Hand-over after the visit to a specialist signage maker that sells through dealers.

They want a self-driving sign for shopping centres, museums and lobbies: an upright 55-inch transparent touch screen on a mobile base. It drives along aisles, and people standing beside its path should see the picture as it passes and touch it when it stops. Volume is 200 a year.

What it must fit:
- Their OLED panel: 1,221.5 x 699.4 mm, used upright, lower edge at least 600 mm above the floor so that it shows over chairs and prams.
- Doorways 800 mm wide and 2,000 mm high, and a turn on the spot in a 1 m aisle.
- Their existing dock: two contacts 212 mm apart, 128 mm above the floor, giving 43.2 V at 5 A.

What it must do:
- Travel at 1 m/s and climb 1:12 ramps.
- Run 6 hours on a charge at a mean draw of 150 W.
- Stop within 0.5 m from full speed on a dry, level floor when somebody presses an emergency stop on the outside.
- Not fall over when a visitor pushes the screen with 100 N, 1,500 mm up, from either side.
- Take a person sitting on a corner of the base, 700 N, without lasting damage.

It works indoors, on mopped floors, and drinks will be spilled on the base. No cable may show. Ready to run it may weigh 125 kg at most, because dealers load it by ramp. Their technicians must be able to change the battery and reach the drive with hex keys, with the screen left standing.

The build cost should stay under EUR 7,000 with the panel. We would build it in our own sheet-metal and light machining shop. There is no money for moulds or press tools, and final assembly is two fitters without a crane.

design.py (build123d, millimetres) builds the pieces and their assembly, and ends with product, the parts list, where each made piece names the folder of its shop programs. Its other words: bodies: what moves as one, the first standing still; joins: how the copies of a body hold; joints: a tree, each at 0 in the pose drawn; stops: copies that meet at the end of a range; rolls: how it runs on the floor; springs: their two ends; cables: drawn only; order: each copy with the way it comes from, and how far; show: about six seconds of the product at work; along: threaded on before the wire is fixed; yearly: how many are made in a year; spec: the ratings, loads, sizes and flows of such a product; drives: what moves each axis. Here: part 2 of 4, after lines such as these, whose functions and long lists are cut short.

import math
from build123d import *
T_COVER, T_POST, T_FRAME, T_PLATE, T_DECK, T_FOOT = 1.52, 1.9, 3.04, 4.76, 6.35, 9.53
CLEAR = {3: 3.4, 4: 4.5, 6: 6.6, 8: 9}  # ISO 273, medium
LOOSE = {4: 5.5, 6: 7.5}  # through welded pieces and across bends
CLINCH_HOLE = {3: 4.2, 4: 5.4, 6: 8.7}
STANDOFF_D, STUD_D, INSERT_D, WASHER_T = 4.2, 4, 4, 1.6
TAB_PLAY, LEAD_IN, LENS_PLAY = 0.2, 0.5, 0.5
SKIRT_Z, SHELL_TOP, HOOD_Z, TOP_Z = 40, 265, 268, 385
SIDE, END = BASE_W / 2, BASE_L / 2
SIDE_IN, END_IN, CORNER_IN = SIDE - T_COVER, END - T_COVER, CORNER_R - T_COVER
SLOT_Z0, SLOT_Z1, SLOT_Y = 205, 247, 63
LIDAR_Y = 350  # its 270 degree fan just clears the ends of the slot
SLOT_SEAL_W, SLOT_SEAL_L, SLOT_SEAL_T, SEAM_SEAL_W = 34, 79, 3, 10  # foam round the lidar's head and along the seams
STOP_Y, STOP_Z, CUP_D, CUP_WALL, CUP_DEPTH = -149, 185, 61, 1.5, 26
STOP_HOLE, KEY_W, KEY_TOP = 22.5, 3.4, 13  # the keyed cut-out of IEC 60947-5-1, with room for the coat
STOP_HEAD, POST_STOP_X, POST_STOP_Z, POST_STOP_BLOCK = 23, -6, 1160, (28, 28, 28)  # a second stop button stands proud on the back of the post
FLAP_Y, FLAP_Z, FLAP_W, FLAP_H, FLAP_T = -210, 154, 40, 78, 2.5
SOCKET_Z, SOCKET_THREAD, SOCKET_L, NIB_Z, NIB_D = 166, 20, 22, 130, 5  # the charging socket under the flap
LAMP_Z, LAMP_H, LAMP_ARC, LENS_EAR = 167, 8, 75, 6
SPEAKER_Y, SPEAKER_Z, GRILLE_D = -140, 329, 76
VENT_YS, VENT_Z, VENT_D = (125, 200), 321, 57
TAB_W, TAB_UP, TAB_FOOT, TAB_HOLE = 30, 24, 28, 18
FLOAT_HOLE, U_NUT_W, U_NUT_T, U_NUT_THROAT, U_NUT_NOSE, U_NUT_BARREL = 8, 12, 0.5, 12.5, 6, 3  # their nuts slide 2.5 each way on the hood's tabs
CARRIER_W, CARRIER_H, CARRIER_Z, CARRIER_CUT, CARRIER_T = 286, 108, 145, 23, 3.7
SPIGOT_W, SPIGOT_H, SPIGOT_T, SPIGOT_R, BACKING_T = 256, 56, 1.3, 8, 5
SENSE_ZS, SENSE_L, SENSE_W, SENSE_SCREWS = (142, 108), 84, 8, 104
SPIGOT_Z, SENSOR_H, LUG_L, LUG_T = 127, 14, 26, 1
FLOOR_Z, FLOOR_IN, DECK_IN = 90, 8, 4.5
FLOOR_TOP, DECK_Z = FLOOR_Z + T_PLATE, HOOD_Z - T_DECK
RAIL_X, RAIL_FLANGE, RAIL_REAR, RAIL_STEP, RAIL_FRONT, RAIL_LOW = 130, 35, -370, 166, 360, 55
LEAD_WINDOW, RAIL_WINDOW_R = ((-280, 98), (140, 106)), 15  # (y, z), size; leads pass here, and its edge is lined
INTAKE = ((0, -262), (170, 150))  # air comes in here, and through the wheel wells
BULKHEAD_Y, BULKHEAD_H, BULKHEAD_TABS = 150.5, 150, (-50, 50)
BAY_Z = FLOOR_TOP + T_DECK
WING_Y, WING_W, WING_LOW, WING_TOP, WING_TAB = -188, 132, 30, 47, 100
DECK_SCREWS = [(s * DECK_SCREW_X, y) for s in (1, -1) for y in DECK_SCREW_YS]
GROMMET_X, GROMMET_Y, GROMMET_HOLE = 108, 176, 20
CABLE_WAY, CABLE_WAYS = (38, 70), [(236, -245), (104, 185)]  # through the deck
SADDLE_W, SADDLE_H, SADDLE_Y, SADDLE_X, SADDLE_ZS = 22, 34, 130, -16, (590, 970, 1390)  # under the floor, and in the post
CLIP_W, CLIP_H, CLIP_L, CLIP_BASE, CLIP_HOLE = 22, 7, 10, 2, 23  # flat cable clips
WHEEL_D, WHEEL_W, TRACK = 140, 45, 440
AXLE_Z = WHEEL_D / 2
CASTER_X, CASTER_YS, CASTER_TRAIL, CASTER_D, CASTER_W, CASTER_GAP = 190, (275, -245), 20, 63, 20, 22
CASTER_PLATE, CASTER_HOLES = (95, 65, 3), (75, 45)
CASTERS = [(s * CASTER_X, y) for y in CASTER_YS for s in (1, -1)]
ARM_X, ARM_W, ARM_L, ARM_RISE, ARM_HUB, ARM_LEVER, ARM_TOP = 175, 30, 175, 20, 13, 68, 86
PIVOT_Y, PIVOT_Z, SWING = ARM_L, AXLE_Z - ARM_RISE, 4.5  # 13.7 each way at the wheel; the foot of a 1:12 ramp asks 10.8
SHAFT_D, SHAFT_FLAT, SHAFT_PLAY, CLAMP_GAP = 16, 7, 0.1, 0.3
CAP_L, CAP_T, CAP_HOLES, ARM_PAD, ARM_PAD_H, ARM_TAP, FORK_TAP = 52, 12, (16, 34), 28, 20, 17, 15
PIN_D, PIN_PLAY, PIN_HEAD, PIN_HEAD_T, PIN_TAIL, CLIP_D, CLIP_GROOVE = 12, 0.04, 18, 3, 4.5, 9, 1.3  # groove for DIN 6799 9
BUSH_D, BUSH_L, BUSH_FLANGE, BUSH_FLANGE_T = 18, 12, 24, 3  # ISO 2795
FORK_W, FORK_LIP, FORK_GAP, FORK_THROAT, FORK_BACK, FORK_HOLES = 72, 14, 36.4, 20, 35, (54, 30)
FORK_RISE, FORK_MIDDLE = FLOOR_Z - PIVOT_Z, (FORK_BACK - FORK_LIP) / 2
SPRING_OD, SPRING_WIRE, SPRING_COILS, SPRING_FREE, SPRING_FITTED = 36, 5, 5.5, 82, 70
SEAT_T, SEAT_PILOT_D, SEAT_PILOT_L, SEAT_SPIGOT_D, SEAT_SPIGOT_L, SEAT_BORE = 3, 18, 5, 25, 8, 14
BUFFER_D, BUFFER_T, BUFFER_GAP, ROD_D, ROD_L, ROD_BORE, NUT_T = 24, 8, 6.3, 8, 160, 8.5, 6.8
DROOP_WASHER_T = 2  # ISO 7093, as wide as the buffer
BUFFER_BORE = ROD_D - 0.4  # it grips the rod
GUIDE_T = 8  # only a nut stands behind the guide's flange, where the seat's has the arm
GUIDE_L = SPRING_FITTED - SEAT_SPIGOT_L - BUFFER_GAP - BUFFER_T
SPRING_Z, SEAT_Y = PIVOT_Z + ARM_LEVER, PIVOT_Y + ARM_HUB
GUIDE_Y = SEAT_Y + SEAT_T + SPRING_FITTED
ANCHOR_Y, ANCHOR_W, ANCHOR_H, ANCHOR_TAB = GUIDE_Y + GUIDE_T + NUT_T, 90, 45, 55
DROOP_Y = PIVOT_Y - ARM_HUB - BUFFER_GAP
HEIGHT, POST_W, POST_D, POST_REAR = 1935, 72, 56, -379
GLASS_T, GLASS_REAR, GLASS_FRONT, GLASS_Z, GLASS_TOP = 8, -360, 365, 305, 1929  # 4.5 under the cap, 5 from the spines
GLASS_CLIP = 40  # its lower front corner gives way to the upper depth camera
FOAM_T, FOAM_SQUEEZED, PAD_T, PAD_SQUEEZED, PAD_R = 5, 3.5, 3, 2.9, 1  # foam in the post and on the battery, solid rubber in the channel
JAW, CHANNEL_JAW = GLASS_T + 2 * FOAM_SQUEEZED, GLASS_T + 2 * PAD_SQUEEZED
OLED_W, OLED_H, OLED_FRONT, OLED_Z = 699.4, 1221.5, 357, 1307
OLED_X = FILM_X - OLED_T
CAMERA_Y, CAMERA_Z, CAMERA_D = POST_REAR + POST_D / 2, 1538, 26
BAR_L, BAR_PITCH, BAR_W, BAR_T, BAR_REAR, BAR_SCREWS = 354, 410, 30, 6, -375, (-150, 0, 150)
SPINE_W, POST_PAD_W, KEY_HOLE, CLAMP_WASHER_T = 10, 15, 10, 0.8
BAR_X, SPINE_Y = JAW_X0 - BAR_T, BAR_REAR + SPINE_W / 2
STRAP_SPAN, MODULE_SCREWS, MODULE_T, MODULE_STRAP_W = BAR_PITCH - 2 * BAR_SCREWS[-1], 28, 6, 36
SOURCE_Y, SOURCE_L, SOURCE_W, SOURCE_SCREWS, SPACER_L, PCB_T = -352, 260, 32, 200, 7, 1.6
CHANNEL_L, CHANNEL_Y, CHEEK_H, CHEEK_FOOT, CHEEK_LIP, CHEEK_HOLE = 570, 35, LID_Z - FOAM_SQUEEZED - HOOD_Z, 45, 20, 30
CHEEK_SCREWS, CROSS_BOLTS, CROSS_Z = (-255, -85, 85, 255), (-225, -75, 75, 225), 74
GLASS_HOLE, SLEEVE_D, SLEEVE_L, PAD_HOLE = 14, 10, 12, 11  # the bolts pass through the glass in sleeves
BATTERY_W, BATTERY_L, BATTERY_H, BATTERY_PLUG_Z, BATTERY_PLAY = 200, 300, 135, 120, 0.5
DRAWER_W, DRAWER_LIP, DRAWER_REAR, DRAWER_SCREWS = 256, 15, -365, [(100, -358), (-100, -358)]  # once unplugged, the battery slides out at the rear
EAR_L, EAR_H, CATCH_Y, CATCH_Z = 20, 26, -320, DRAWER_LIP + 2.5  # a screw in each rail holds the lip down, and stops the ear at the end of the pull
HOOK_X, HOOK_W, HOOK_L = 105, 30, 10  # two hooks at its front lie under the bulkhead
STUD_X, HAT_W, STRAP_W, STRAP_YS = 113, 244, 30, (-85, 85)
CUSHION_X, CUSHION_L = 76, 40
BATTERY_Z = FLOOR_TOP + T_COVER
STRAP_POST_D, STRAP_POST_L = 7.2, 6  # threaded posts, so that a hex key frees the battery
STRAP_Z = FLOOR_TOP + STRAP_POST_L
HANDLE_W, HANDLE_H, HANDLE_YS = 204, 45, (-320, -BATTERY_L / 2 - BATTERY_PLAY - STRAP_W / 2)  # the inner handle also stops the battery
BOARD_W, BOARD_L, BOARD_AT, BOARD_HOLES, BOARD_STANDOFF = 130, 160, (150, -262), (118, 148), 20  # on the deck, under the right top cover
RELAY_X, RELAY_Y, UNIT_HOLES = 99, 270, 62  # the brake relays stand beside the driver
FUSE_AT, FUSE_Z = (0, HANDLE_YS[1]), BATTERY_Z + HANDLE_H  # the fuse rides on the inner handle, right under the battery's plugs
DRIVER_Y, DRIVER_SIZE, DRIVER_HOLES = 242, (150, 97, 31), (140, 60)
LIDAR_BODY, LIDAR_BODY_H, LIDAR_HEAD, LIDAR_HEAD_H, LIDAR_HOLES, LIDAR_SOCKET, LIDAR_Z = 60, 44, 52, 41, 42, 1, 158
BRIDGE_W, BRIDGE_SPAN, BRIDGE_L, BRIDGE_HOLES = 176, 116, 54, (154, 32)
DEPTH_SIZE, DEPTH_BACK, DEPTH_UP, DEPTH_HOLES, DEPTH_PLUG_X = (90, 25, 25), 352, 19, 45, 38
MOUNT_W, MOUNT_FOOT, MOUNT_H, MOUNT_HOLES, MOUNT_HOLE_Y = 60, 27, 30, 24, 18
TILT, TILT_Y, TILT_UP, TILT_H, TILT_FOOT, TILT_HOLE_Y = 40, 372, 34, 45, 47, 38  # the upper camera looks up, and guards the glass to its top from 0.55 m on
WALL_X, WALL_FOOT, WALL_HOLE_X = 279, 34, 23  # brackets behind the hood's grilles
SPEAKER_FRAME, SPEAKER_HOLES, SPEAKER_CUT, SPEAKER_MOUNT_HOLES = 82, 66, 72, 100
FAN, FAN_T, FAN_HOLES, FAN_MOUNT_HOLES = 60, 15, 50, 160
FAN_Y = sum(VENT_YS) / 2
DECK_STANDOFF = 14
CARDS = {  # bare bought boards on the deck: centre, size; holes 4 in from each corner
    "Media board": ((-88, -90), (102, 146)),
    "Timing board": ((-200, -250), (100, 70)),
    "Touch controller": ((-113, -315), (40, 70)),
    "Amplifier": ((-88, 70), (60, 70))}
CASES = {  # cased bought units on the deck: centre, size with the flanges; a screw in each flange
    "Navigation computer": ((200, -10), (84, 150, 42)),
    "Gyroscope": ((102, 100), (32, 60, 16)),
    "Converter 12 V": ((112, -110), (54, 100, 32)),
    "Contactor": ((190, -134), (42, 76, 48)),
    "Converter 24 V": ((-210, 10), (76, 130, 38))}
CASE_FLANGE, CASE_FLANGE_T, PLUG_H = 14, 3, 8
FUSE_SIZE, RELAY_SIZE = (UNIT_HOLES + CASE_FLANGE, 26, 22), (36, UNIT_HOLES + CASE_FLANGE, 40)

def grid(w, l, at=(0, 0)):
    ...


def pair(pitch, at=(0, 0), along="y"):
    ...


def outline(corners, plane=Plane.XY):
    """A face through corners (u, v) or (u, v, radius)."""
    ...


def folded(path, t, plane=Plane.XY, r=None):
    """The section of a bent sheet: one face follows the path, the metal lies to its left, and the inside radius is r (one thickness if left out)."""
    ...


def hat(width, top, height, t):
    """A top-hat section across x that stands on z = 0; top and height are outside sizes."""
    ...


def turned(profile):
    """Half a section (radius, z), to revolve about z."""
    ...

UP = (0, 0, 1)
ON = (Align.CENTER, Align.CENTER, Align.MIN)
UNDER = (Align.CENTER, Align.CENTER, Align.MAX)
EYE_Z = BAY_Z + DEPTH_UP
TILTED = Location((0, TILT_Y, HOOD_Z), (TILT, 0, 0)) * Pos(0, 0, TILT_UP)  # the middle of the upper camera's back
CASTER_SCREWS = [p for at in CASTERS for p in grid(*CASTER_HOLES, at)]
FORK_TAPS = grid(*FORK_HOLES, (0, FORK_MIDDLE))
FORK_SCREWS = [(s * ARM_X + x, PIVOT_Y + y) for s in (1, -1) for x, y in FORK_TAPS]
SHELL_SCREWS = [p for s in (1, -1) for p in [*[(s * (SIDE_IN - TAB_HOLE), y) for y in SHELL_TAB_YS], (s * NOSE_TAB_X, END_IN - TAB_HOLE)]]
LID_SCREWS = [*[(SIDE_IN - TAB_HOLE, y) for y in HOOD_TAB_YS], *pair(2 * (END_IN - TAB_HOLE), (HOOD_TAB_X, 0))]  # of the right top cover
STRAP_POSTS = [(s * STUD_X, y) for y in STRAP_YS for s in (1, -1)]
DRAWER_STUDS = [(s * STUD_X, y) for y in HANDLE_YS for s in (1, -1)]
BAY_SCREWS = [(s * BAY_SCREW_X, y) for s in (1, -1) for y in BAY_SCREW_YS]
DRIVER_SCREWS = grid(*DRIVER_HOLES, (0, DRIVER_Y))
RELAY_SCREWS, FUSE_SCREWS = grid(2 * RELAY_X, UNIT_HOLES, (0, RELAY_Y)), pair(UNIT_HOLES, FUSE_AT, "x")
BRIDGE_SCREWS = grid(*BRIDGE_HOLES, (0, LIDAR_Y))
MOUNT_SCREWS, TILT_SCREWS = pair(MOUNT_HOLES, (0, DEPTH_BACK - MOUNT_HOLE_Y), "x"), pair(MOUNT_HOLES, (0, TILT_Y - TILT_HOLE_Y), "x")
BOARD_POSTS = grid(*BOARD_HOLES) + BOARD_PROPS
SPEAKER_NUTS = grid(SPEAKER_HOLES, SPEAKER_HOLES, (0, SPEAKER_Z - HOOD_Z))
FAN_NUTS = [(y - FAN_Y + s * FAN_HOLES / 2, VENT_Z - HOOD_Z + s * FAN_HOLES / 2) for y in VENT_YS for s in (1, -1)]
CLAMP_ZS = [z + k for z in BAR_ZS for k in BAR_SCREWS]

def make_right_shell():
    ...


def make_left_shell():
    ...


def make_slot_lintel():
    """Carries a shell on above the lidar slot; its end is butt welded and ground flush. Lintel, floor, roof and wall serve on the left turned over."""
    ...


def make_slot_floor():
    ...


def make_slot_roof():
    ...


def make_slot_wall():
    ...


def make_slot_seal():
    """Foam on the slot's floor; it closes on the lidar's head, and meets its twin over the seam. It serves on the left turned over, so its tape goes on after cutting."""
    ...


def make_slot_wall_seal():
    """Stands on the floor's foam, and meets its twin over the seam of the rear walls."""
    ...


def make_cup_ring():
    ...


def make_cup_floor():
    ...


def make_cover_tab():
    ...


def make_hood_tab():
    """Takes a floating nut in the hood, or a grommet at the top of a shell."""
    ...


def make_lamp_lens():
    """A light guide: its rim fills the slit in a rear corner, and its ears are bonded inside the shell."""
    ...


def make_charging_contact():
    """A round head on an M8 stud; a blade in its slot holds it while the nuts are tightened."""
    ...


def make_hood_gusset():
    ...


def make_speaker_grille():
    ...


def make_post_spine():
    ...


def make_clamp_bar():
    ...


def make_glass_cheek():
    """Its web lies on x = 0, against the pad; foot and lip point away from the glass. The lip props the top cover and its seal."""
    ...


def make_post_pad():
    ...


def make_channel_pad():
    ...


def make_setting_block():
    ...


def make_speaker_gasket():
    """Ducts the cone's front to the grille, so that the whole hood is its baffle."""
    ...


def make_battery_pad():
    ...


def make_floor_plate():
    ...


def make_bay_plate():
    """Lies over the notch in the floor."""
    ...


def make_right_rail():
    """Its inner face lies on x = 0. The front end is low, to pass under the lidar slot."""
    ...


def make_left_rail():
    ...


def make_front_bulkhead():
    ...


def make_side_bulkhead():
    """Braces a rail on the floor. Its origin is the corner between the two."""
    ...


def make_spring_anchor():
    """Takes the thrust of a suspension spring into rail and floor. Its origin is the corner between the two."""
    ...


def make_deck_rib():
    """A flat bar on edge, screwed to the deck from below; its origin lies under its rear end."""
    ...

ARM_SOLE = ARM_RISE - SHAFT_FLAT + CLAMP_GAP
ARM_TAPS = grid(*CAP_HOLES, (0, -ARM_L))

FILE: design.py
def make_swing_arm():
    """A bell crank about the pivot (x axis): the motor's shaft lies in the seat at its tip, and the upright presses the spring."""
    seat = (SHAFT_D + SHAFT_PLAY) / 2
    side = [(ARM_HUB, -ARM_HUB, ARM_HUB), (-24, -ARM_HUB, 30), (ARM_PAD + 4 - ARM_L, ARM_SOLE, 12),
            (seat - ARM_L, ARM_SOLE), (seat - ARM_L, ARM_RISE + seat, seat), (-seat - ARM_L, ARM_RISE + seat, seat), (-seat - ARM_L, ARM_SOLE),
            (-ARM_PAD - ARM_L, ARM_SOLE, 2), (-ARM_PAD - ARM_L, ARM_RISE + ARM_PAD_H, 3), (ARM_PAD - ARM_L, ARM_RISE + ARM_PAD_H, 20),
            (-ARM_HUB, ARM_HUB, 12), (-ARM_HUB, ARM_TOP, 3), (ARM_HUB, ARM_TOP, 3)]
    with BuildPart() as arm:
        extrude(outline(side, Plane.YZ), ARM_W / 2, both=True)
        with Locations(Plane.YZ):
            Hole(BUSH_D / 2)
        chamfer(arm.edges().filter_by(GeomType.CIRCLE).filter_by(lambda e: e.is_closed), LEAD_IN)
        with Locations(Plane.XZ * Pos(0, ARM_LEVER)):
            Hole(SEAT_PILOT_D / 2)
        with Locations(*[(x, y, ARM_SOLE) for x, y in ARM_TAPS]):
            Cylinder(6 / 2, ARM_TAP, align=ON, mode=Mode.SUBTRACT)
            Cylinder(5 / 2, ARM_TAP + 4, align=ON, mode=Mode.SUBTRACT)
    return arm.part


def make_pivot_fork():
    """Hangs under the floor, open toward the wheel; its origin lies on the pin's axis."""
    with BuildPart() as fork:
        with BuildSketch(Plane.XZ.offset(FORK_LIP)):
            with Locations((0, (FORK_RISE - FORK_LIP) / 2)):
                RectangleRounded(FORK_W, FORK_RISE + FORK_LIP, 3)
        extrude(amount=-FORK_LIP - FORK_BACK)
        with Locations((0, FORK_THROAT)):
            Box(FORK_GAP, FORK_THROAT + FORK_LIP, 2 * FORK_RISE, align=(Align.CENTER, Align.MAX, Align.CENTER), mode=Mode.SUBTRACT)
        with Locations(Plane.YZ):
            Hole(PIN_D / 2)
        chamfer([e for e in fork.edges().filter_by(GeomType.CIRCLE) if e.is_closed and abs(e.arc_center.X) > FORK_GAP / 2 + 1], LEAD_IN)
        with Locations(*[(x, y, FORK_RISE) for x, y in FORK_TAPS]):
            Cylinder(6 / 2, FORK_TAP, align=UNDER, mode=Mode.SUBTRACT)
            Cylinder(5 / 2, FORK_TAP + 4, align=UNDER, mode=Mode.SUBTRACT)
    return fork.part


PIN_GROOVE_Z = FORK_W + 0.4
PIN_L = PIN_GROOVE_Z + CLIP_GROOVE + PIN_TAIL


def make_pivot_pin():
    r, head = (PIN_D - PIN_PLAY) / 2, PIN_HEAD / 2
    with BuildPart() as pin:
        revolve(turned([(0, -PIN_HEAD_T), (head, -PIN_HEAD_T), (head, 0), (r, 0), (r, PIN_GROOVE_Z), (CLIP_D / 2, PIN_GROOVE_Z), (CLIP_D / 2, PIN_GROOVE_Z + CLIP_GROOVE),
                        (r, PIN_GROOVE_Z + CLIP_GROOVE), (r, PIN_L - 1), (r - 1, PIN_L), (0, PIN_L)]))
    return pin.part


def make_shaft_cap():
    """Bears on the flat of the motor's shaft, and stands clear of the arm; its screws take 6 N m."""
    with BuildPart() as cap:
        Box(ARM_W, CAP_L, CAP_T, align=UNDER)
        with Locations(*grid(*CAP_HOLES)):
            Hole(CLEAR[6] / 2)
    return cap.part


def make_spring():
    """Its closed ends are ground flat, so that they bear all round on seat and guide."""
    with BuildPart() as spring:
        with BuildSketch():
            Circle(SPRING_OD / 2)
            Circle(SPRING_OD / 2 - SPRING_WIRE, mode=Mode.SUBTRACT)
        extrude(amount=SPRING_FITTED)
    return spring.part


def make_spring_seat():
    """Its pilot sits in the arm; the wide bore lets it tilt on the rod."""
    pilot, spigot, tip = SEAT_PILOT_D / 2 - 0.1, SEAT_SPIGOT_D / 2, SEAT_T + SEAT_SPIGOT_L
    with BuildPart() as seat:
        revolve(turned([(SEAT_BORE / 2, -SEAT_PILOT_L), (pilot - 0.5, -SEAT_PILOT_L), (pilot, 0.5 - SEAT_PILOT_L), (pilot, 0), (SPRING_OD / 2, 0), (SPRING_OD / 2, SEAT_T),
                        (spigot, SEAT_T), (spigot, tip - 0.5), (spigot - 0.5, tip), (SEAT_BORE / 2, tip)]))
    return seat.part


def make_spring_guide():
    """The fixed end of the spring; its tip carries the bump buffer."""
    spigot = BUFFER_D / 2
    with BuildPart() as guide:
        revolve(turned([(ROD_BORE / 2, -GUIDE_T), (SPRING_OD / 2, -GUIDE_T), (SPRING_OD / 2, 0), (spigot, 0), (spigot, GUIDE_L - 1), (spigot - 1, GUIDE_L),
                        (ROD_BORE / 2, GUIDE_L)]))
    return guide.part


def make_buffer():
    return ring(BUFFER_D, BUFFER_BORE, BUFFER_T)


# ================================================================ trays and brackets
def make_battery_drawer():
    side, front = DRAWER_W / 2, BATTERY_L / 2
    with BuildPart() as drawer:
        extrude(folded([(-side, DRAWER_LIP), (-side, 0), (side, 0), (side, DRAWER_LIP)], T_COVER, Plane.XZ.offset(-DRAWER_REAR)), front - DRAWER_REAR, dir=(0, 1, 0))
        with Locations(*[(x, y, DRAWER_LIP) for x, y in pair(DRAWER_W - T_COVER, (0, front - EAR_L / 2), "x")]):
            Box(T_COVER, EAR_L, EAR_H - DRAWER_LIP, align=ON)
        with BuildSketch():
            with Locations(*pair(2 * HOOK_X, (0, front), "x")):
                RectangleRounded(HOOK_W, 2 * HOOK_L, 5)
        extrude(amount=T_COVER)
        with BuildSketch():
            with Locations(INTAKE[0]):
                RectangleRounded(*INTAKE[1], 20)
            for d, spots in [(STUD_D, DRAWER_STUDS), (STRAP_POST_D, STRAP_POSTS), (LOOSE[4], DRAWER_SCREWS)]:
                with Locations(*spots):
                    Circle(d / 2)
        extrude(amount=T_COVER, mode=Mode.SUBTRACT)
    return drawer.part


def make_battery_strap():
    with BuildPart() as strap:
        extrude(hat(HAT_W, BATTERY_W + 2 * (T_POST + BATTERY_PLAY), BATTERY_Z + BATTERY_H + FOAM_SQUEEZED + T_POST - STRAP_Z, T_POST), STRAP_W / 2, both=True)
        with Locations(*pair(2 * STUD_X, along="x")):
            Hole(LOOSE[4] / 2)
    return strap.part


def make_drawer_handle():
    with BuildPart() as handle:
        extrude(hat(HAT_W, HANDLE_W, HANDLE_H, T_POST), STRAP_W / 2, both=True)
        with Locations(*pair(2 * STUD_X, along="x")):
            Hole(LOOSE[4] / 2)
        with Locations(*pair(UNIT_HOLES, along="x")):
            Hole(CLINCH_HOLE[4] / 2)
    return handle.part


def make_lidar_bridge():
    with BuildPart() as bridge:
        extrude(hat(BRIDGE_W, BRIDGE_SPAN, LIDAR_Z - BAY_Z, T_POST), BRIDGE_L / 2, both=True)
        for d, spots in [(LOOSE[4], grid(*BRIDGE_HOLES)), (CLEAR[3], grid(LIDAR_HOLES, LIDAR_HOLES))]:
            with Locations(*spots):
                Hole(d / 2)
    return bridge.part


def make_camera_mount():
    """A depth camera's back is screwed to the upright, on y = 0."""
    with BuildPart() as mount:
        extrude(folded([(-MOUNT_FOOT, 0), (0, 0), (0, MOUNT_H)], T_POST, Plane.YZ), MOUNT_W / 2, both=True)
        with Locations(*pair(MOUNT_HOLES, (0, -MOUNT_HOLE_Y), "x")):
            Hole(CLEAR[4] / 2)
        with Locations(Plane.XZ):
            with Locations(*pair(DEPTH_HOLES, (0, DEPTH_UP), "x")):
                Hole(CLEAR[3] / 2)
    return mount.part


def make_tilted_mount():
    """Its upright leans back from y = 0, so that the camera on it looks up."""
    lean = math.radians(TILT)
    with BuildPart() as mount:
        extrude(folded([(-TILT_FOOT, 0), (0, 0), (-TILT_H * math.sin(lean), TILT_H * math.cos(lean))], T_POST, Plane.YZ), MOUNT_W / 2, both=True)
        with Locations(*pair(MOUNT_HOLES, (0, -TILT_HOLE_Y), "x")):
            Hole(CLEAR[4] / 2)
        with BuildSketch(Plane.XZ.rotated((TILT, 0, 0))):
            with Locations(*pair(DEPTH_HOLES, (0, TILT_UP), "x")):
                Circle(CLEAR[3] / 2)
        extrude(amount=T_POST, mode=Mode.SUBTRACT)
    return mount.part


def wall_bracket(feet, height, openings, d, nuts):
    """An angle that stands on the deck just inside the hood, its upright on x = 0."""
    with BuildPart() as bracket:
        extrude(folded([(-WALL_FOOT, 0), (0, 0), (0, height)], T_POST, Plane.XZ), feet / 2 + 9, both=True)
        with Locations(*pair(feet, (-WALL_HOLE_X, 0))):
            Hole(CLEAR[4] / 2)
        with BuildSketch(Plane.YZ):
            with Locations(*openings):
                Circle(d / 2)
            with Locations(*nuts):
                Circle(CLINCH_HOLE[3] / 2)
        extrude(amount=-T_POST, mode=Mode.SUBTRACT)
    return bracket.part


def make_speaker_bracket():
    return wall_bracket(SPEAKER_MOUNT_HOLES, SPEAKER_Z - HOOD_Z + SPEAKER_FRAME / 2 + 4, [(0, SPEAKER_Z - HOOD_Z)], SPEAKER_CUT, SPEAKER_NUTS)


def make_fan_bracket():
    return wall_bracket(FAN_MOUNT_HOLES, VENT_Z - HOOD_Z + FAN / 2 + 6, [(y - FAN_Y, VENT_Z - HOOD_Z) for y in VENT_YS], VENT_D, FAN_NUTS)


def make_power_board():
    with BuildPart() as board:
        with BuildSketch():
            Rectangle(BOARD_W, BOARD_L)
            with Locations(*BOARD_POSTS):
                Circle(3.2 / 2, mode=Mode.SUBTRACT)
        extrude(amount=PCB_T)
    return board.part


# ================================================================ bought units
def ring(outside, bore, length):
    with BuildPart() as part:
        with BuildSketch():
            Circle(outside / 2)
            Circle(bore / 2, mode=Mode.SUBTRACT)
        extrude(amount=length)
    return part.part


def lathed(profile):
    with BuildPart() as part:
        revolve(turned(profile))
    return part.part


def pane(w, h, t):
    with BuildPart() as part:
        Box(w, h, t, align=ON)
    return part.part


def make_carrier_glass():
    """Its x runs along the robot's y, and its y up; drilled before it is toughened."""
    with BuildPart() as glass:
        with BuildSketch():
            add(outline([(GLASS_REAR, GLASS_Z), (GLASS_FRONT - GLASS_CLIP, GLASS_Z), (GLASS_FRONT, GLASS_Z + GLASS_CLIP), (GLASS_FRONT, GLASS_TOP), (GLASS_REAR, GLASS_TOP)]))
            with Locations(*[(CHANNEL_Y + y, HOOD_Z + CROSS_Z) for y in CROSS_BOLTS]):
                Circle(GLASS_HOLE / 2, mode=Mode.SUBTRACT)
        extrude(amount=GLASS_T)
    return glass.part


def make_motor_stator():
    """Hollow shaft and wound stack of the hub motor, along z; the flat lies toward -y."""
    shoulder, tip = ARM_X + ARM_W / 2 - TRACK / 2, ARM_X - ARM_W / 2 - TRACK / 2 - 2
    with BuildPart() as stator:
        revolve(turned([(4, tip), (SHAFT_D / 2 - 0.5, tip), (SHAFT_D / 2, tip + 0.5), (SHAFT_D / 2, shoulder), (8.5, shoulder), (8.5, -13), (11, -13), (11, -4),
                        (27, -4), (27, -13), (49, -13),
                        (49, 13), (27, 13), (27, 4), (11, 4), (11, 9), (8.5, 9), (8.5, 18.5), (0, 18.5), (0, 0), (4, 0)]))
        with Locations((0, -SHAFT_FLAT, tip)):
            Box(SHAFT_D, 2, shoulder - tip, align=(Align.CENTER, Align.MAX, Align.MIN), mode=Mode.SUBTRACT)
    return stator.part


def make_motor_rotor():
    """The drum with its magnets and both end shields."""
    return lathed([(17.5, -23), (54, -23), (56, -21), (56, 21), (54, 23), (30, 23), (27, 25), (0, 25), (0, 20), (15.5, 20), (15.5, 19), (17.5, 19), (17.5, 9), (22, 9),
                   (22, 17), (52.5, 17), (52.5, 13), (49.6, 13),
                   (49.6, -13), (52.5, -13), (52.5, -19), (22, -19), (22, -13), (17.5, -13)])


def make_motor_bearing_inner():
    return ring(25.6, 17, 10)


def make_motor_bearing_outer():
    return ring(35, 26, 10)


def make_tyre():
    return lathed([(56, -WHEEL_W / 2), (WHEEL_D / 2, -WHEEL_W / 2, 7), (WHEEL_D / 2, WHEEL_W / 2, 7), (56, WHEEL_W / 2)])


def make_caster_plate():
    w, l, t = CASTER_PLATE
    with BuildPart() as plate:
        with BuildSketch():
            RectangleRounded(w, l, 8)
            with Locations(*grid(*CASTER_HOLES)):
                Circle(LOOSE[6] / 2, mode=Mode.SUBTRACT)
        extrude(amount=-t)
        revolve(turned([(0, -t), (26, -t), (26, -10), (6, -10), (6, -18), (9, -18), (9, -21), (0, -21)]))
    return plate.part


def make_caster_fork():
    axle = CASTER_D / 2 - FLOOR_Z
    with BuildPart() as fork:
        extrude(outline([(20, -20), (-26, -20), (-CASTER_TRAIL - 13, axle - 12, 10), (-CASTER_TRAIL + 11, axle - 12, 10)], Plane.YZ), CASTER_GAP / 2 - 0.5, both=True)
        revolve(turned([(0, -10.1), (27, -10.1), (27, -24, 4), (0, -24)]))
        revolve(turned([(0, -10), (6.05, -10), (6.05, -17.9), (9.2, -17.9), (9.2, -21.2), (0, -21.2)]), mode=Mode.SUBTRACT)
        with Locations(Plane.YZ * Pos(-CASTER_TRAIL, axle)):
            Hole(8.1 / 2)
    return fork.part


def make_caster_wheel():
    r, z0, z1 = CASTER_D / 2, CASTER_GAP / 2, CASTER_GAP / 2 + CASTER_W
    half = [(4, z0), (r, z0, 3), (r, z1, 4), (r - 8, z1), (r - 10, z1 - 3), (9, z1 - 3), (8, z1), (0, z1)]
    return lathed(half + [(c[0], -c[1], *c[2:]) for c in half[::-1]])


def make_bush():
    return lathed([(PIN_D / 2 + 0.01, 0), (BUSH_FLANGE / 2, 0), (BUSH_FLANGE / 2, -BUSH_FLANGE_T), (BUSH_D / 2 + 0.02, -BUSH_FLANGE_T),
                   (BUSH_D / 2 + 0.02, 0.5 - BUSH_L), (BUSH_D / 2 - 0.5, -BUSH_L), (PIN_D / 2 + 0.01, -BUSH_L)])


def make_grommet(t):
    """Snaps into a wall of t."""
    r = GROMMET_HOLE / 2
    return lathed([(r - 2, -3), (r - 0.5, -3), (r + 0.6, 0), (r, 0), (r, t), (r + 2, t), (r + 2, t + 2), (r - 2, t + 2)])


def make_peg_grommet():
    r = FLOAT_HOLE / 2
    return lathed([(2, -1.5), (r - 0.5, -1.5), (r + 0.7, 0), (r, 0), (r, T_COVER), (r + 1.5, T_COVER), (r + 1.5, T_COVER + 1.5), (2, T_COVER + 1.5)])


def window_grommet(w, l, r, t):
    """Lines a rounded window in a wall of t."""
    with BuildPart() as grommet:
        for grow, z, high in ((0.6, -2, 2), (0, 0, t), (2, t, 2)):  # barb, neck, flange
            with BuildSketch(Plane.XY.offset(z)):
                RectangleRounded(w + 2 * grow, l + 2 * grow, r + grow)
                RectangleRounded(w - 3, l - 3, r - 1.5, mode=Mode.SUBTRACT)
            extrude(amount=high)
        chamfer(grommet.faces().sort_by(Axis.Z)[0].outer_wire().edges(), 1)
    return grommet.part


def make_deck_grommet():
    return window_grommet(*CABLE_WAY, 10, T_DECK)


def make_rail_edging():
    return window_grommet(*LEAD_WINDOW[1], RAIL_WINDOW_R, T_FRAME)


def make_cable_clip():
    """Cables run along x, side by side, and are pressed in through the slit; the screw's hole lies toward +y."""
    with BuildPart() as clip:
        with BuildSketch(Plane.YZ):
            with Locations((0, CLIP_BASE + CLIP_H / 2)):
                Rectangle(CLIP_W + 2 * CLIP_BASE, CLIP_H + 2 * CLIP_BASE)
                RectangleRounded(CLIP_W, CLIP_H, 1, mode=Mode.SUBTRACT)
            Rectangle(CLIP_HOLE + CLIP_L / 2, CLIP_BASE, align=(Align.MIN, Align.MIN))
            with Locations((0, CLIP_BASE + CLIP_H)):
                Rectangle(0.6, 6, mode=Mode.SUBTRACT)
        extrude(amount=CLIP_L / 2, both=True)
        with Locations((0, CLIP_HOLE)):
            Hole(CLEAR[4] / 2)
    return clip.part


def make_wire_saddle():
    """Cables run along y, and are pressed in through the slit."""
    with BuildPart() as saddle:
        Box(SADDLE_W + 3, 20, 2, align=ON)
        with BuildSketch(Plane.XZ):
            with Locations((0, SADDLE_H / 2 + 2)):
                RectangleRounded(SADDLE_W + 3, SADDLE_H + 3, 2.5)
                RectangleRounded(SADDLE_W, SADDLE_H, 1, mode=Mode.SUBTRACT)
            with Locations((0, SADDLE_H + 2)):
                Rectangle(0.6, 6, mode=Mode.SUBTRACT)
        extrude(amount=4, both=True)
    return saddle.part


def plugs(spots, z, size=(12, 9)):
    """Keyed sockets that stand on a unit."""
    with Locations(*[(x, y, z) for x, y in spots]):
        Box(*size, PLUG_H, align=ON)


PORTS = {  # sockets on each bought unit, about its centre
    "Battery": {"plus": (-68, -BATTERY_L / 2), "data": (30, -BATTERY_L / 2), "minus": (68, -BATTERY_L / 2)},
    "Motor driver": {"right motor": (50, -35), "left motor": (-50, -35), "plus": (22, -35), "minus": (-22, -35), "bus": (40, 5), "stop": (-40, 5)},
    "Contactor": {"in": (11, -14), "out": (11, 14), "coil": (-11, -14)},
    "Brake relay": {"motor": (0, -15), "driver": (0, 0), "coil": (8, 15), "short": (-8, 15)},
    "Fuse holder": {"in": (-16, 0), "out": (0, 0), "charge": (16, 0)},  # the last two are one pole
    "Media board": {"video": (-36, -60), "touch": (-18, -60), "camera": (0, -60), "microphone": (18, -60), "power": (38, -50), "network": (38, -24), "audio": (0, 60)},
    "Timing board": {"source 1": (32, -22), "source 2": (32, -10), "source 3": (32, 2), "video": (32, 20), "power": (-20, 22)},
    "Touch controller": {"film": (0, -14), "usb": (0, 14)},
    "Amplifier": {"audio": (-12, -22), "power": (-12, 22), "left": (-21, 0), "right": (12, -22)},
    "Navigation computer": {"power": (-32, -34), "network": (-32, -52), "board": (-14, -52), "ultrasonic": (4, -52), "dock": (22, -52), "battery": (22, -34),
                            "gyroscope": (-32, 0), "driver": (-32, 22), "lidar": (-32, 37), "lower camera": (-32, 52), "upper camera": (-12, 52),
                            "antenna 1": (8, 52), "antenna 2": (26, 52)},
    "Gyroscope": {"bus": (0, 0)},
    "Converter 12 V": {"in": (0, -26), "computer": (14, 24), "media": (-18, -8)},
    "Converter 24 V": {"in": (20, -40), "panel": (-10, -40), "amplifier": (20, 40)}}


def make_card(name):
    w, l = CARDS[name][1]
    with BuildPart() as card:
        with BuildSketch():
            RectangleRounded(w, l, 3)
            with Locations(*grid(w - 8, l - 8)):
                Circle(CLEAR[3] / 2, mode=Mode.SUBTRACT)
        extrude(amount=PCB_T)
        with Locations((0, 0, PCB_T)):
            Box(w * 0.35, l * 0.2, w / 12, align=ON)  # the main chip under its heat sink
        plugs(PORTS[name].values(), PCB_T)
    return card.part


def cased(size, holes, ports):
    w, l, h = size
    with BuildPart() as case:
        with BuildSketch():
            RectangleRounded(w, l, 4)
            with Locations(*holes):
                Circle(CLEAR[4] / 2, mode=Mode.SUBTRACT)
        extrude(amount=CASE_FLANGE_T)
        across = holes[0][0] != 0
        with BuildSketch():
            RectangleRounded(w - 24 * across, l - 2 * CASE_FLANGE * (not across), 3)
        extrude(amount=h)
        plugs(ports.values(), h)
    return case.part


def make_case(name):
    size = CASES[name][1]
    return cased(size, pair(size[1] - CASE_FLANGE), PORTS[name])


def make_motor_driver():
    return cased(DRIVER_SIZE, grid(*DRIVER_HOLES), PORTS["Motor driver"])


def make_brake_relay():
    return cased(RELAY_SIZE, pair(UNIT_HOLES), PORTS["Brake relay"])


def make_fuse_holder():
    return cased(FUSE_SIZE, pair(UNIT_HOLES, along="x"), PORTS["Fuse holder"])


def make_battery():
    with BuildPart() as battery:
        with BuildSketch():
            RectangleRounded(BATTERY_W, BATTERY_L, 6)
        extrude(amount=BATTERY_H)
        with Locations(*[(x, y, BATTERY_PLUG_Z) for x, y in PORTS["Battery"].values()]):
            Box(16, 2 * PLUG_H, 16)
    return battery.part


def make_lidar():
    with BuildPart() as lidar:
        with BuildSketch():
            RectangleRounded(LIDAR_BODY, LIDAR_BODY, 6)
        extrude(amount=LIDAR_BODY_H)
        revolve(turned([(0, 0), (LIDAR_HEAD / 2, 0), (LIDAR_HEAD / 2, LIDAR_BODY_H + 4), (LIDAR_HEAD / 2 - 3, LIDAR_BODY_H + LIDAR_HEAD_H, 3),
                        (0, LIDAR_BODY_H + LIDAR_HEAD_H)]))
        with Locations((0, -LIDAR_BODY / 2, 20)):
            Box(12, 2 * LIDAR_SOCKET, 12)
        with Locations(*grid(LIDAR_HOLES, LIDAR_HOLES)):
            Cylinder(3 / 2, 8, align=ON, mode=Mode.SUBTRACT)
    return lidar.part


def make_depth_camera():
    """Its back lies on y = 0, and it looks along +y."""
    w, d, h = DEPTH_SIZE
    with BuildPart() as camera:
        with BuildSketch(Plane.XZ):
            RectangleRounded(w, h, 8)
        extrude(amount=-d)
        with BuildSketch(Plane.XZ.offset(-d)):
            with Locations((-25, 0), (0, 0), (25, 0)):
                Circle(5)
        extrude(amount=0.5, mode=Mode.SUBTRACT)
        with BuildSketch(Plane.XZ):
            with Locations(*pair(DEPTH_HOLES, along="x")):
                Circle(3 / 2)
        extrude(amount=-8, mode=Mode.SUBTRACT)
        with Locations((DEPTH_PLUG_X, 0, 0)):
            Box(9, PLUG_H, 6)
    return camera.part


def make_rear_sensor():
    with BuildPart() as sensor:
        with BuildSketch():
            RectangleRounded(SENSE_SCREWS + 10, SENSOR_H, 3)
            with Locations(*pair(SENSE_SCREWS, along="x")):
                Circle(CLEAR[3] / 2, mode=Mode.SUBTRACT)
        extrude(amount=-2)
        Box(SENSE_L + 6, SENSOR_H, 12, align=UNDER)
        with BuildSketch():
            SlotOverall(SENSE_L - 1, SENSE_W - 1)
        extrude(amount=BACKING_T + T_COVER + CARRIER_T - 2)  # its face, just below the carrier's
    return sensor.part


def make_camera():
    with BuildPart() as module:
        with BuildSketch():
            RectangleRounded(16, MODULE_SCREWS + 10, 2)
            with Locations(*pair(MODULE_SCREWS)):
                Circle(CLEAR[3] / 2, mode=Mode.SUBTRACT)
        extrude(amount=-MODULE_T)
        Cylinder(5.5, T_POST + BAR_T + 1, align=ON)
    return module.part

def make_source_board():
    """With the driver films that run to the panel's edge. Its x runs along the robot's y."""
    with BuildPart() as board:
        with BuildSketch():
            with Locations((SOURCE_W / 2 - 7, 0)):
                Rectangle(SOURCE_W, SOURCE_L)
            with Locations(*pair(SOURCE_SCREWS)):
                Circle(CLEAR[3] / 2, mode=Mode.SUBTRACT)
        extrude(amount=-PCB_T)
        with Locations(*[(OLED_FRONT - OLED_W + 2 - SOURCE_Y, y) for y in (-60, 0, 60)]):
            Box(0.5, 44, OLED_X - BAR_X + SPACER_L, align=ON)
    return board.part


def make_speaker():
    with BuildPart() as speaker:
        with BuildSketch():
            RectangleRounded(SPEAKER_FRAME, SPEAKER_FRAME, 8)
            with Locations(*grid(SPEAKER_HOLES, SPEAKER_HOLES)):
                Circle(CLEAR[3] / 2, mode=Mode.SUBTRACT)
        extrude(amount=-3)
        revolve(turned([(0, -3), (36, -3), (20, -22), (24, -22), (24, -38), (0, -38)]))
        revolve(turned([(0, 0), (34, 0), (12, -14), (0, -10)]), mode=Mode.SUBTRACT)
    return speaker.part


def make_fan():
    with BuildPart() as fan:
        with BuildSketch():
            RectangleRounded(FAN, FAN, 4)
            Circle(VENT_D / 2, mode=Mode.SUBTRACT)
            Circle(13)
            with PolarLocations(20, 7):
                Rectangle(18, 2.5, rotation=15)
            with Locations(*grid(FAN_HOLES, FAN_HOLES)):
                Circle(CLEAR[3] / 2, mode=Mode.SUBTRACT)
        extrude(amount=-FAN_T)
    return fan.part


def barrel_key():
    """The lug on an operator's barrel, which lies in the notch of the cup's floor or the post's wall and takes the turning."""
    Box(KEY_W - 0.4, KEY_TOP - 0.4, T_COVER - 0.2, align=(Align.CENTER, Align.MIN, Align.MAX))


def make_stop_button_body():
    with BuildPart() as body:
        revolve(turned([(0, -14), (11, -14), (11, 0), (15, 0), (15, 6), (0, 6)]))
        barrel_key()
        revolve(turned([(0, 6), (6.05, 6), (6.05, 0), (8, 0), (8, -6), (0, -6)]), mode=Mode.SUBTRACT)
    return body.part


def make_stop_button_head():
    return lathed([(0, -2), (7.8, -2), (7.8, 0), (6, 0), (6, 11), (20, 11), (20, 20, 5), (0, STOP_HEAD)])


def make_main_switch():
    with BuildPart() as switch:
        revolve(turned([(0, -14), (11, -14), (11, 0), (18, 0), (18, 8, 2), (0, 8)]))
        barrel_key()
        with BuildSketch():
            SlotOverall(34, 9, rotation=90)
        extrude(amount=21)
    return switch.part


def make_contact_block(w, h, depth):
    """Screws onto the barrel of a stop button or the main switch, behind the cup or the post's rear wall."""
    with BuildPart() as block:
        with BuildSketch():
            RectangleRounded(w, h, 4)
        extrude(amount=-depth)
        Cylinder(11, 14, align=UNDER, mode=Mode.SUBTRACT)
    return block.part


def make_ring_terminal():
    with BuildPart() as lug:
        with BuildSketch():
            Circle(8)
            Rectangle(7, LUG_L, align=(Align.CENTER, Align.MIN))
            Circle(ROD_BORE / 2, mode=Mode.SUBTRACT)
        extrude(amount=LUG_T)
        with BuildSketch(Plane.XZ.offset(-LUG_L)):
            with Locations((0, 3)):
                Circle(2.8)
        extrude(amount=12)
    return lug.part


def make_charging_socket():
    return lathed([(0, -SOCKET_L), (SOCKET_THREAD / 2, -SOCKET_L), (SOCKET_THREAD / 2, 0), (13, 0), (13, 1.5), (7, 1.5), (7, -10), (0, -10)])


def make_socket_flap():
    """Its plug shuts the socket's mouth, and its barbed nib keeps it on the shell."""
    nib = NIB_D / 2
    with BuildPart() as flap:
        with BuildSketch():
            with Locations((0, FLAP_Z - SOCKET_Z)):
                SlotOverall(FLAP_H, FLAP_W, rotation=90)
        extrude(amount=FLAP_T)
        Cylinder(13.2, 1.5, align=ON, mode=Mode.SUBTRACT)
        revolve(turned([(0, 1.5), (7, 1.5), (7, -3), (6, -4), (0, -4)]))
        with Locations((0, NIB_Z - SOCKET_Z)):
            add(lathed([(0, 0), (nib, 0), (nib, -T_COVER), (nib + 0.7, -T_COVER), (nib - 1, -6), (0, -6)]))
    return flap.part


# ================================================================ standard parts
def make_cap_screw(d, length):
    head, key = {3: (5.5, 2.5), 4: (7, 3), 6: (10, 5), 8: (13, 6)}[d]
    with BuildPart() as screw:
        Cylinder(head / 2, d, align=ON)
        Cylinder(d / 2, length, align=UNDER)
        with BuildSketch(Plane.XY.offset(d)):
            RegularPolygon(key / 2, 6, major_radius=False)
        extrude(amount=-0.55 * d, mode=Mode.SUBTRACT)
    return screw.part


def make_button_screw(d, length):
    head, high, key = {3: (5.7, 1.65, 2), 4: (7.6, 2.2, 2.5)}[d]
    with BuildPart() as screw:
        revolve(turned([(0, -length), (d / 2, -length), (d / 2, 0), (head / 2, 0), (head / 2, 0.15 * high), (0.34 * head, high, 0.3 * head), (0, high)]))
        with BuildSketch(Plane.XY.offset(high)):
            RegularPolygon(key / 2, 6, major_radius=False)
        extrude(amount=-0.6 * high, mode=Mode.SUBTRACT)
    return screw.part


def make_countersunk_screw(d, length):
    head = 2.24 * d / 2
    with BuildPart() as screw:
        revolve(turned([(0, -length), (d / 2, -length), (d / 2, d / 2 - head), (head, 0), (0, 0)]))
        with BuildSketch():
            RegularPolygon(d / 3, 6, major_radius=False)
        extrude(amount=-0.4 * d, mode=Mode.SUBTRACT)
    return screw.part


def make_nut(d, flats, high, collar=0.0):
    with BuildPart() as nut:
        with BuildSketch():
            RegularPolygon(flats / 2, 6, major_radius=False)
        extrude(amount=high)
        Cylinder(0.45 * flats, high + collar, align=ON)
        Hole(d / 2)
    return nut.part


def make_clinch_nut(d):
    body, high = {3: (6.3, 1.5), 4: (7.9, 2), 6: (11, 4)}[d]
    return lathed([(d / 2, -0.9), (CLINCH_HOLE[d] / 2, -0.9), (CLINCH_HOLE[d] / 2, 0), (body / 2, 0), (body / 2, high), (d / 2, high)])


def make_u_nut():
    """Clips over the tip of a tab that lies under z = 0, from -x; the screw's axis is z."""
    with BuildPart() as nut:
        extrude(folded([(U_NUT_NOSE, 0), (-U_NUT_THROAT, 0), (-U_NUT_THROAT, -T_COVER), (U_NUT_NOSE, -T_COVER)][::-1], U_NUT_T, Plane.XZ), U_NUT_W / 2, both=True)
        with Locations((0, 0, -T_COVER)):
            Cylinder(4.6 / 2, U_NUT_T + U_NUT_BARREL, align=UNDER)
        Hole(3 / 2)
        Cylinder(4.5 / 2, U_NUT_T, align=ON, mode=Mode.SUBTRACT)
    return nut.part


def make_insert():
    return lathed([(3 / 2, 0), (INSERT_D / 2, 0), (INSERT_D / 2, -4), (3 / 2, -4)])


def make_e_clip():
    with BuildPart() as clip:
        with BuildSketch():
            Circle(18.5 / 2)
            Circle(CLIP_D / 2, mode=Mode.SUBTRACT)
            Rectangle(10, 7.6, align=(Align.MIN, Align.CENTER), mode=Mode.SUBTRACT)
        extrude(amount=1.1)
    return clip.part


def make_rod(d, length, align):
    with BuildPart() as rod:
        Cylinder(d / 2, length, align=align)
    return rod.part


# ================================================================ assembly
def facing(way, x, y, z):
    """A place whose z points that way; on upright faces its y points up."""
    z_dir, x_dir = {"up": (UP, (1, 0, 0)), "down": ((0, 0, -1), (1, 0, 0)), "right": ((1, 0, 0), (0, 1, 0)), "left": ((-1, 0, 0), (0, -1, 0)),
                    "front": ((0, 1, 0), (-1, 0, 0)), "rear": ((0, -1, 0), (1, 0, 0))}[way]
    return Location(Plane((x, y, z), x_dir, z_dir))


def outward(s, x, y, z):
    """On the right (s = 1) or left side, looking out."""
    return facing("right" if s > 0 else "left", s * x, y, z)


def inward(s, x, y, z):
    return facing("left" if s > 0 else "right", s * x, y, z)


def half_turn(s):
    return Rot(0, 0, 90 - 90 * s)


def turned_over(s, z):
    """A piece of the right side as it is, or turned over for the left; its middle plane lies at z."""
    return Location((0, 0, z), (0, 90 - 90 * s, 0))


def to_wall(x, y):
    """The way to the nearest wall."""
    return (math.copysign(1, x), 0, 0) if SIDE - abs(x) < END - abs(y) else (0, math.copysign(1, y), 0)


def tab_on_wall(x, y, z, hanging=False):
    """The place of a tab whose hole lies at x, y, on the nearest wall; its foot stands on the level z, or hangs from it."""
    return Location(Plane((x, y, z), to_wall(x, y), (0, 0, -1 if hanging else 1))) * Pos(TAB_HOLE, 0, 0)


SIDES = (1, -1)
CUP_X = SIDE_IN - CUP_DEPTH
STOP_PLACES = [facing("right", CUP_X, STOP_Y, STOP_Z), facing("rear", POST_STOP_X, POST_REAR, POST_STOP_Z)]
BACKING_Y = BACKING_T - END_IN
LUG_SEAT = BACKING_Y + WASHER_T + NUT_T  # the ring terminal lies between two nuts, so that no plastic carries the contact pressure
CHEEK_X, CROSS_YS = CHANNEL_JAW / 2 + T_FRAME, [CHANNEL_Y + y for y in CROSS_BOLTS]
MODULE_SPOTS = pair(MODULE_SCREWS, (CAMERA_Y, CAMERA_Z))
LID_SPOTS = [(s * x, y) for s in SIDES for x, y in LID_SCREWS]
CLAMP_SEATS = [(BAR_X - T_POST * (abs(z - CAMERA_Z) < STRAP_SPAN), z) for z in CLAMP_ZS]  # two screws also hold the camera's strap

if __name__ == "__main__":
    m3x6, m3x8, m3x10, m3x14, m3x20 = (make_cap_screw(3, n) for n in (6, 8, 10, 14, 20))
    m4x6, m4x8, m4x10, m4x12, m4x16, m4x20 = (make_cap_screw(4, n) for n in (6, 8, 10, 12, 16, 20))
    m6x12, m6x16, m6x25, m6x35 = (make_cap_screw(6, n) for n in (12, 16, 25, 35))
    m8x30, button_m3x6, stud, insert = make_cap_screw(8, 30), make_button_screw(3, 6), make_rod(STUD_D, 10, ON), make_insert()
    nut_m8, lock_nut_m8, lock_nut_m6, lock_nut_m4 = make_nut(8, 13, NUT_T), make_nut(8, 13, NUT_T, 2.4), make_nut(6, 10, 5.2, 1.8), make_nut(4, 7, 3.2, 1.8)
    washer_m8, washer_m6, sleeve = ring(16, 8.4, WASHER_T), ring(12, 6.4, WASHER_T), ring(SLEEVE_D, 6.4, SLEEVE_L)
    clinch_m3, clinch_m4, clinch_m6 = make_clinch_nut(3), make_clinch_nut(4), make_clinch_nut(6)
    grommet, deck_grommet, saddle, sunk_m3x10 = make_grommet(T_PLATE), make_deck_grommet(), make_wire_saddle(), make_countersunk_screw(3, 10)
    edging, cable_clip, peg_grommet, u_nut, washer_m4 = make_rail_edging(), make_cable_clip(), make_peg_grommet(), make_u_nut(), ring(9, 4.3, CLAMP_WASHER_T)
    rib, speaker_gasket = make_deck_rib(), make_speaker_gasket()
    strap_post, stop_body, stop_head = ring(STRAP_POST_D, 4, STRAP_POST_L), make_stop_button_body(), make_stop_button_head()
    slot_seal, slot_wall_seal = make_slot_seal(), make_slot_wall_seal()
    anchor, relay, handle, hood_tab, wide_washer = make_spring_anchor(), make_brake_relay(), make_drawer_handle(), make_hood_tab(), ring(BUFFER_D, 8.4, DROOP_WASHER_T)
    slot_floor, slot_wall, slot_roof, lintel = make_slot_floor(), make_slot_wall(), make_slot_roof(), make_slot_lintel()
    wing, arm, fork, pin, cap, bush, clip = make_side_bulkhead(), make_swing_arm(), make_pivot_fork(), make_pivot_pin(), make_shaft_cap(), make_bush(), make_e_clip()
    spring, seat, guide, buffer, rod = make_spring(), make_spring_seat(), make_spring_guide(), make_buffer(), make_rod(ROD_D, ROD_L, UNDER)
    stator, rotor, tyre, inner_ring, outer_ring = make_motor_stator(), make_motor_rotor(), make_tyre(), make_motor_bearing_inner(), make_motor_bearing_outer()
    caster_plate, caster_fork, caster_wheel = make_caster_plate(), make_caster_fork(), make_caster_wheel()
    tab, cup_ring, cup_floor, lens, gusset, grille = make_cover_tab(), make_cup_ring(), make_cup_floor(), make_lamp_lens(), make_hood_gusset(), make_speaker_grille()
    contact, lug, sensor, lamp = make_charging_contact(), make_ring_terminal(), make_rear_sensor(), pane(80, LAMP_H, 2.5)
    spine, bar, post_pad, source = make_post_spine(), make_clamp_bar(), make_post_pad(), make_source_board()
    cheek, channel_pad, setting_block = make_glass_cheek(), make_channel_pad(), make_setting_block()
    strap, battery_pad, depth_camera = make_battery_strap(), make_battery_pad(), make_depth_camera()
    speaker_bracket, speaker, fan, antenna = make_speaker_bracket(), make_speaker(), make_fan(), pane(16, 50, 1)
    deck_standoff, board_standoff, spacer = ring(STANDOFF_D, 3, DECK_STANDOFF), ring(STANDOFF_D, 3, BOARD_STANDOFF), ring(7, 3.2, SPACER_L)

    assembly = Compound(children=[
        Pos(0, 0, FLOOR_Z) * make_floor_plate(),  # Floor plate-1
        Pos(RAIL_X, 0, FLOOR_TOP) * make_right_rail(),  # Right rail-1
        Pos(-RAIL_X, 0, FLOOR_TOP) * make_left_rail(),  # Left rail-1
        facing("rear", 0, BULKHEAD_Y + T_FRAME, FLOOR_TOP) * make_front_bulkhead(),  # Front bulkhead-1
        *[facing("rear" if s > 0 else "front", s * (RAIL_X + T_FRAME), WING_Y, FLOOR_TOP) * wing for s in SIDES],  # Side bulkhead
        *[facing("rear" if s > 0 else "front", s * (RAIL_X + T_FRAME), ANCHOR_Y + T_PLATE / 2, FLOOR_TOP) * anchor for s in SIDES],  # Spring anchor
        *[facing("down", x, y, DECK_Z - T_FRAME) * clinch_m6 for x, y in DECK_SCREWS],  # Rail nut
        *[Pos(s * GROMMET_X, GROMMET_Y, FLOOR_Z) * grommet for s in SIDES],  # Floor grommet
        *[facing("down", s * GROMMET_X, SADDLE_Y, FLOOR_Z) * saddle for s in SIDES],  # Wire saddle
        *[outward(s, RAIL_X, LEAD_WINDOW[0][0], FLOOR_TOP + LEAD_WINDOW[0][1]) * edging for s in SIDES],  # Rail edging
        *[Pos(x, y, FLOOR_TOP) * clinch_m6 for x, y in CASTER_SCREWS],  # Floor nut

        *[Pos(x, y, FLOOR_Z) * caster_plate for x, y in CASTERS],  # Caster plate
        *[Pos(x, y, FLOOR_Z) * caster_fork for x, y in CASTERS],  # Caster fork
        *[facing("right", x, y - CASTER_TRAIL, CASTER_D / 2) * caster_wheel for x, y in CASTERS],  # Caster wheel
        *[facing("down", x, y, FLOOR_Z - CASTER_PLATE[2]) * m6x12 for x, y in CASTER_SCREWS],  # Caster screw, thread lock

        *[Pos(s * ARM_X, PIVOT_Y, PIVOT_Z) * fork for s in SIDES],  # Pivot fork
        *[Pos(x, y, FLOOR_TOP) * m6x16 for x, y in FORK_SCREWS],  # Fork screw, thread lock
        *[Pos(s * ARM_X, PIVOT_Y, PIVOT_Z) * arm for s in SIDES],  # Swing arm
        *[outward(k, k * s * ARM_X + ARM_W / 2 + BUSH_FLANGE_T, PIVOT_Y, PIVOT_Z) * bush for s in SIDES for k in SIDES],  # Pivot bush
        *[inward(s, ARM_X + FORK_W / 2, PIVOT_Y, PIVOT_Z) * pin for s in SIDES],  # Pivot pin
        *[inward(s, ARM_X + FORK_W / 2 - PIN_GROOVE_Z - 0.1, PIVOT_Y, PIVOT_Z) * Rot(0, 0, 90) * clip for s in SIDES],  # Pin clip
        *[facing("front", s * ARM_X, SEAT_Y, SPRING_Z) * seat for s in SIDES],  # Spring seat
        *[facing("rear", s * ARM_X, GUIDE_Y, SPRING_Z) * spring for s in SIDES],  # Suspension spring
        *[facing("rear", s * ARM_X, GUIDE_Y, SPRING_Z) * guide for s in SIDES],  # Spring guide
        *[facing("rear", s * ARM_X, y, SPRING_Z) * buffer for y in (GUIDE_Y - GUIDE_L, DROOP_Y) for s in SIDES],  # Buffer
        *[facing("front", s * ARM_X, ANCHOR_Y + T_PLATE + NUT_T + 4, SPRING_Z) * rod for s in SIDES],  # Spring rod
        *[facing("rear", s * ARM_X, y, SPRING_Z) * nut_m8 for y in (ANCHOR_Y, ANCHOR_Y + T_PLATE + NUT_T) for s in SIDES],  # Rod nut
        *[facing("rear", s * ARM_X, DROOP_Y - BUFFER_T, SPRING_Z) * wide_washer for s in SIDES],  # Droop washer
        *[facing("rear", s * ARM_X, DROOP_Y - BUFFER_T - DROOP_WASHER_T, SPRING_Z) * lock_nut_m8 for s in SIDES],  # Droop nut
        *[outward(s, TRACK / 2, 0, AXLE_Z) * stator for s in SIDES],  # Wheel motor stator
        *[outward(s, TRACK / 2, 0, AXLE_Z) * rotor for s in SIDES],  # Wheel motor rotor
        *[outward(s, TRACK / 2 + k, 0, AXLE_Z) * inner_ring for s in SIDES for k in (-23, 9)],  # Wheel bearing inner ring
        *[outward(s, TRACK / 2 + k, 0, AXLE_Z) * outer_ring for s in SIDES for k in (-23, 9)],  # Wheel bearing outer ring
        *[outward(s, TRACK / 2, 0, AXLE_Z) * tyre for s in SIDES],  # Tyre
        *[Pos(s * ARM_X, 0, AXLE_Z - SHAFT_FLAT) * cap for s in SIDES],  # Shaft cap
        *[facing("down", x, y, AXLE_Z - SHAFT_FLAT - CAP_T) * m6x25 for s in SIDES for x, y in grid(*CAP_HOLES, (s * ARM_X, 0))],  # Cap screw, thread lock

        Pos(0, 0, FLOOR_TOP) * make_battery_drawer(),  # Battery drawer-1
        *[Pos(x, y, FLOOR_TOP) * stud for x, y in DRAWER_STUDS],  # Drawer stud
        *[Pos(x, y, FLOOR_TOP) * strap_post for x, y in STRAP_POSTS],  # Strap post
        Pos(0, 0, BATTERY_Z) * make_battery(),  # Battery-1
        *[Pos(s * CUSHION_X, y, BATTERY_Z + BATTERY_H + FOAM_SQUEEZED - FOAM_T) * battery_pad for y in STRAP_YS for s in SIDES],  # Battery pad
        *[Pos(0, y, STRAP_Z) * strap for y in STRAP_YS],  # Battery strap
        *[Pos(0, y, BATTERY_Z) * handle for y in HANDLE_YS],  # Drawer handle
        *[Pos(x, y, BATTERY_Z + T_POST) * lock_nut_m4 for x, y in DRAWER_STUDS],  # Drawer nut
        *[Pos(x, y, STRAP_Z + T_POST) * m4x6 for x, y in STRAP_POSTS],  # Strap screw
        *[Pos(x, y, BATTERY_Z) * m4x8 for x, y in DRAWER_SCREWS],  # Drawer screw
        *[outward(s, RAIL_X + T_FRAME, CATCH_Y, FLOOR_TOP + CATCH_Z) * m4x10 for s in SIDES],  # Drawer stop screw
        *[facing("down", x, y, FUSE_Z - T_POST) * clinch_m4 for x, y in FUSE_SCREWS],  # Handle nut
        Pos(*FUSE_AT, FUSE_Z) * make_fuse_holder(),  # Fuse holder-1
        *[Pos(x, y, FUSE_Z + CASE_FLANGE_T) * m4x8 for x, y in FUSE_SCREWS],  # Fuse holder screw

        Pos(0, 0, BAY_Z) * make_bay_plate(),  # Bay plate-1
        Pos(0, DRIVER_Y, BAY_Z) * make_motor_driver(),  # Motor driver-1
        *[Pos(x, y, BAY_Z + CASE_FLANGE_T) * m4x10 for x, y in DRIVER_SCREWS],  # Driver screw
        *[Pos(s * RELAY_X, RELAY_Y, BAY_Z) * relay for s in SIDES],  # Brake relay
        *[Pos(x, y, BAY_Z + CASE_FLANGE_T) * m4x8 for x, y in RELAY_SCREWS],  # Relay screw
        Pos(0, DEPTH_BACK, BAY_Z) * make_camera_mount(),  # Camera mount-1
        Pos(0, TILT_Y, HOOD_Z) * make_tilted_mount(),  # Tilted mount-1
        *[place * depth_camera for place in (Pos(0, DEPTH_BACK, EYE_Z), TILTED)],  # Depth camera
        *[place * facing("rear", x, -T_POST, 0) * m3x6 for place in (Pos(0, DEPTH_BACK, EYE_Z), TILTED) for x, _ in pair(DEPTH_HOLES, along="x")],  # Depth camera screw
        *[Pos(x, y, z + T_POST) * m4x8 for z, spots in ((BAY_Z, MOUNT_SCREWS), (HOOD_Z, TILT_SCREWS)) for x, y in spots],  # Mount screw
        Pos(0, LIDAR_Y, BAY_Z) * make_lidar_bridge(),  # Lidar bridge-1
        Pos(0, LIDAR_Y, LIDAR_Z) * make_lidar(),  # Lidar-1
        *[facing("down", x, y, LIDAR_Z - T_POST) * m3x6 for x, y in grid(LIDAR_HOLES, LIDAR_HOLES, (0, LIDAR_Y))],  # Lidar screw
        *[Pos(x, y, BAY_Z + T_POST) * m4x8 for x, y in BRIDGE_SCREWS],  # Bridge screw
        *[Pos(x, y, BAY_Z) * m6x12 for x, y in BAY_SCREWS],  # Bay screw

        Pos(0, 0, SKIRT_Z) * make_right_shell(),  # Right shell-1
        Pos(0, 0, SKIRT_Z) * make_left_shell(),  # Left shell-1
        *[turned_over(s, SLOT_Z0 - T_COVER / 2) * slot_floor for s in SIDES],  # Slot floor
        *[turned_over(s, (SLOT_Z0 + SLOT_Z1) / 2) * slot_wall for s in SIDES],  # Slot wall
        *[turned_over(s, SLOT_Z1 + T_COVER / 2) * slot_roof for s in SIDES],  # Slot roof
        *[turned_over(s, (SLOT_Z1 + SHELL_TOP) / 2) * lintel for s in SIDES],  # Slot lintel
        *[turned_over(s, SLOT_Z0 + SLOT_SEAL_T / 2) * slot_seal for s in SIDES],  # Slot seal
        *[turned_over(s, (SLOT_Z0 + SLOT_SEAL_T + SLOT_Z1) / 2) * slot_wall_seal for s in SIDES],  # Slot wall seal
        *[outward(s, CUP_X, STOP_Y, STOP_Z) * cup_ring for s in SIDES],  # Cup ring
        *[outward(s, CUP_X - T_COVER, STOP_Y, STOP_Z) * cup_floor for s in SIDES],  # Cup floor
        *[tab_on_wall(x, y, FLOOR_TOP) * tab for x, y in SHELL_SCREWS],  # Cover tab
        *[Pos(x, y, FLOOR_TOP + T_COVER) * clinch_m4 for x, y in SHELL_SCREWS],  # Tab nut
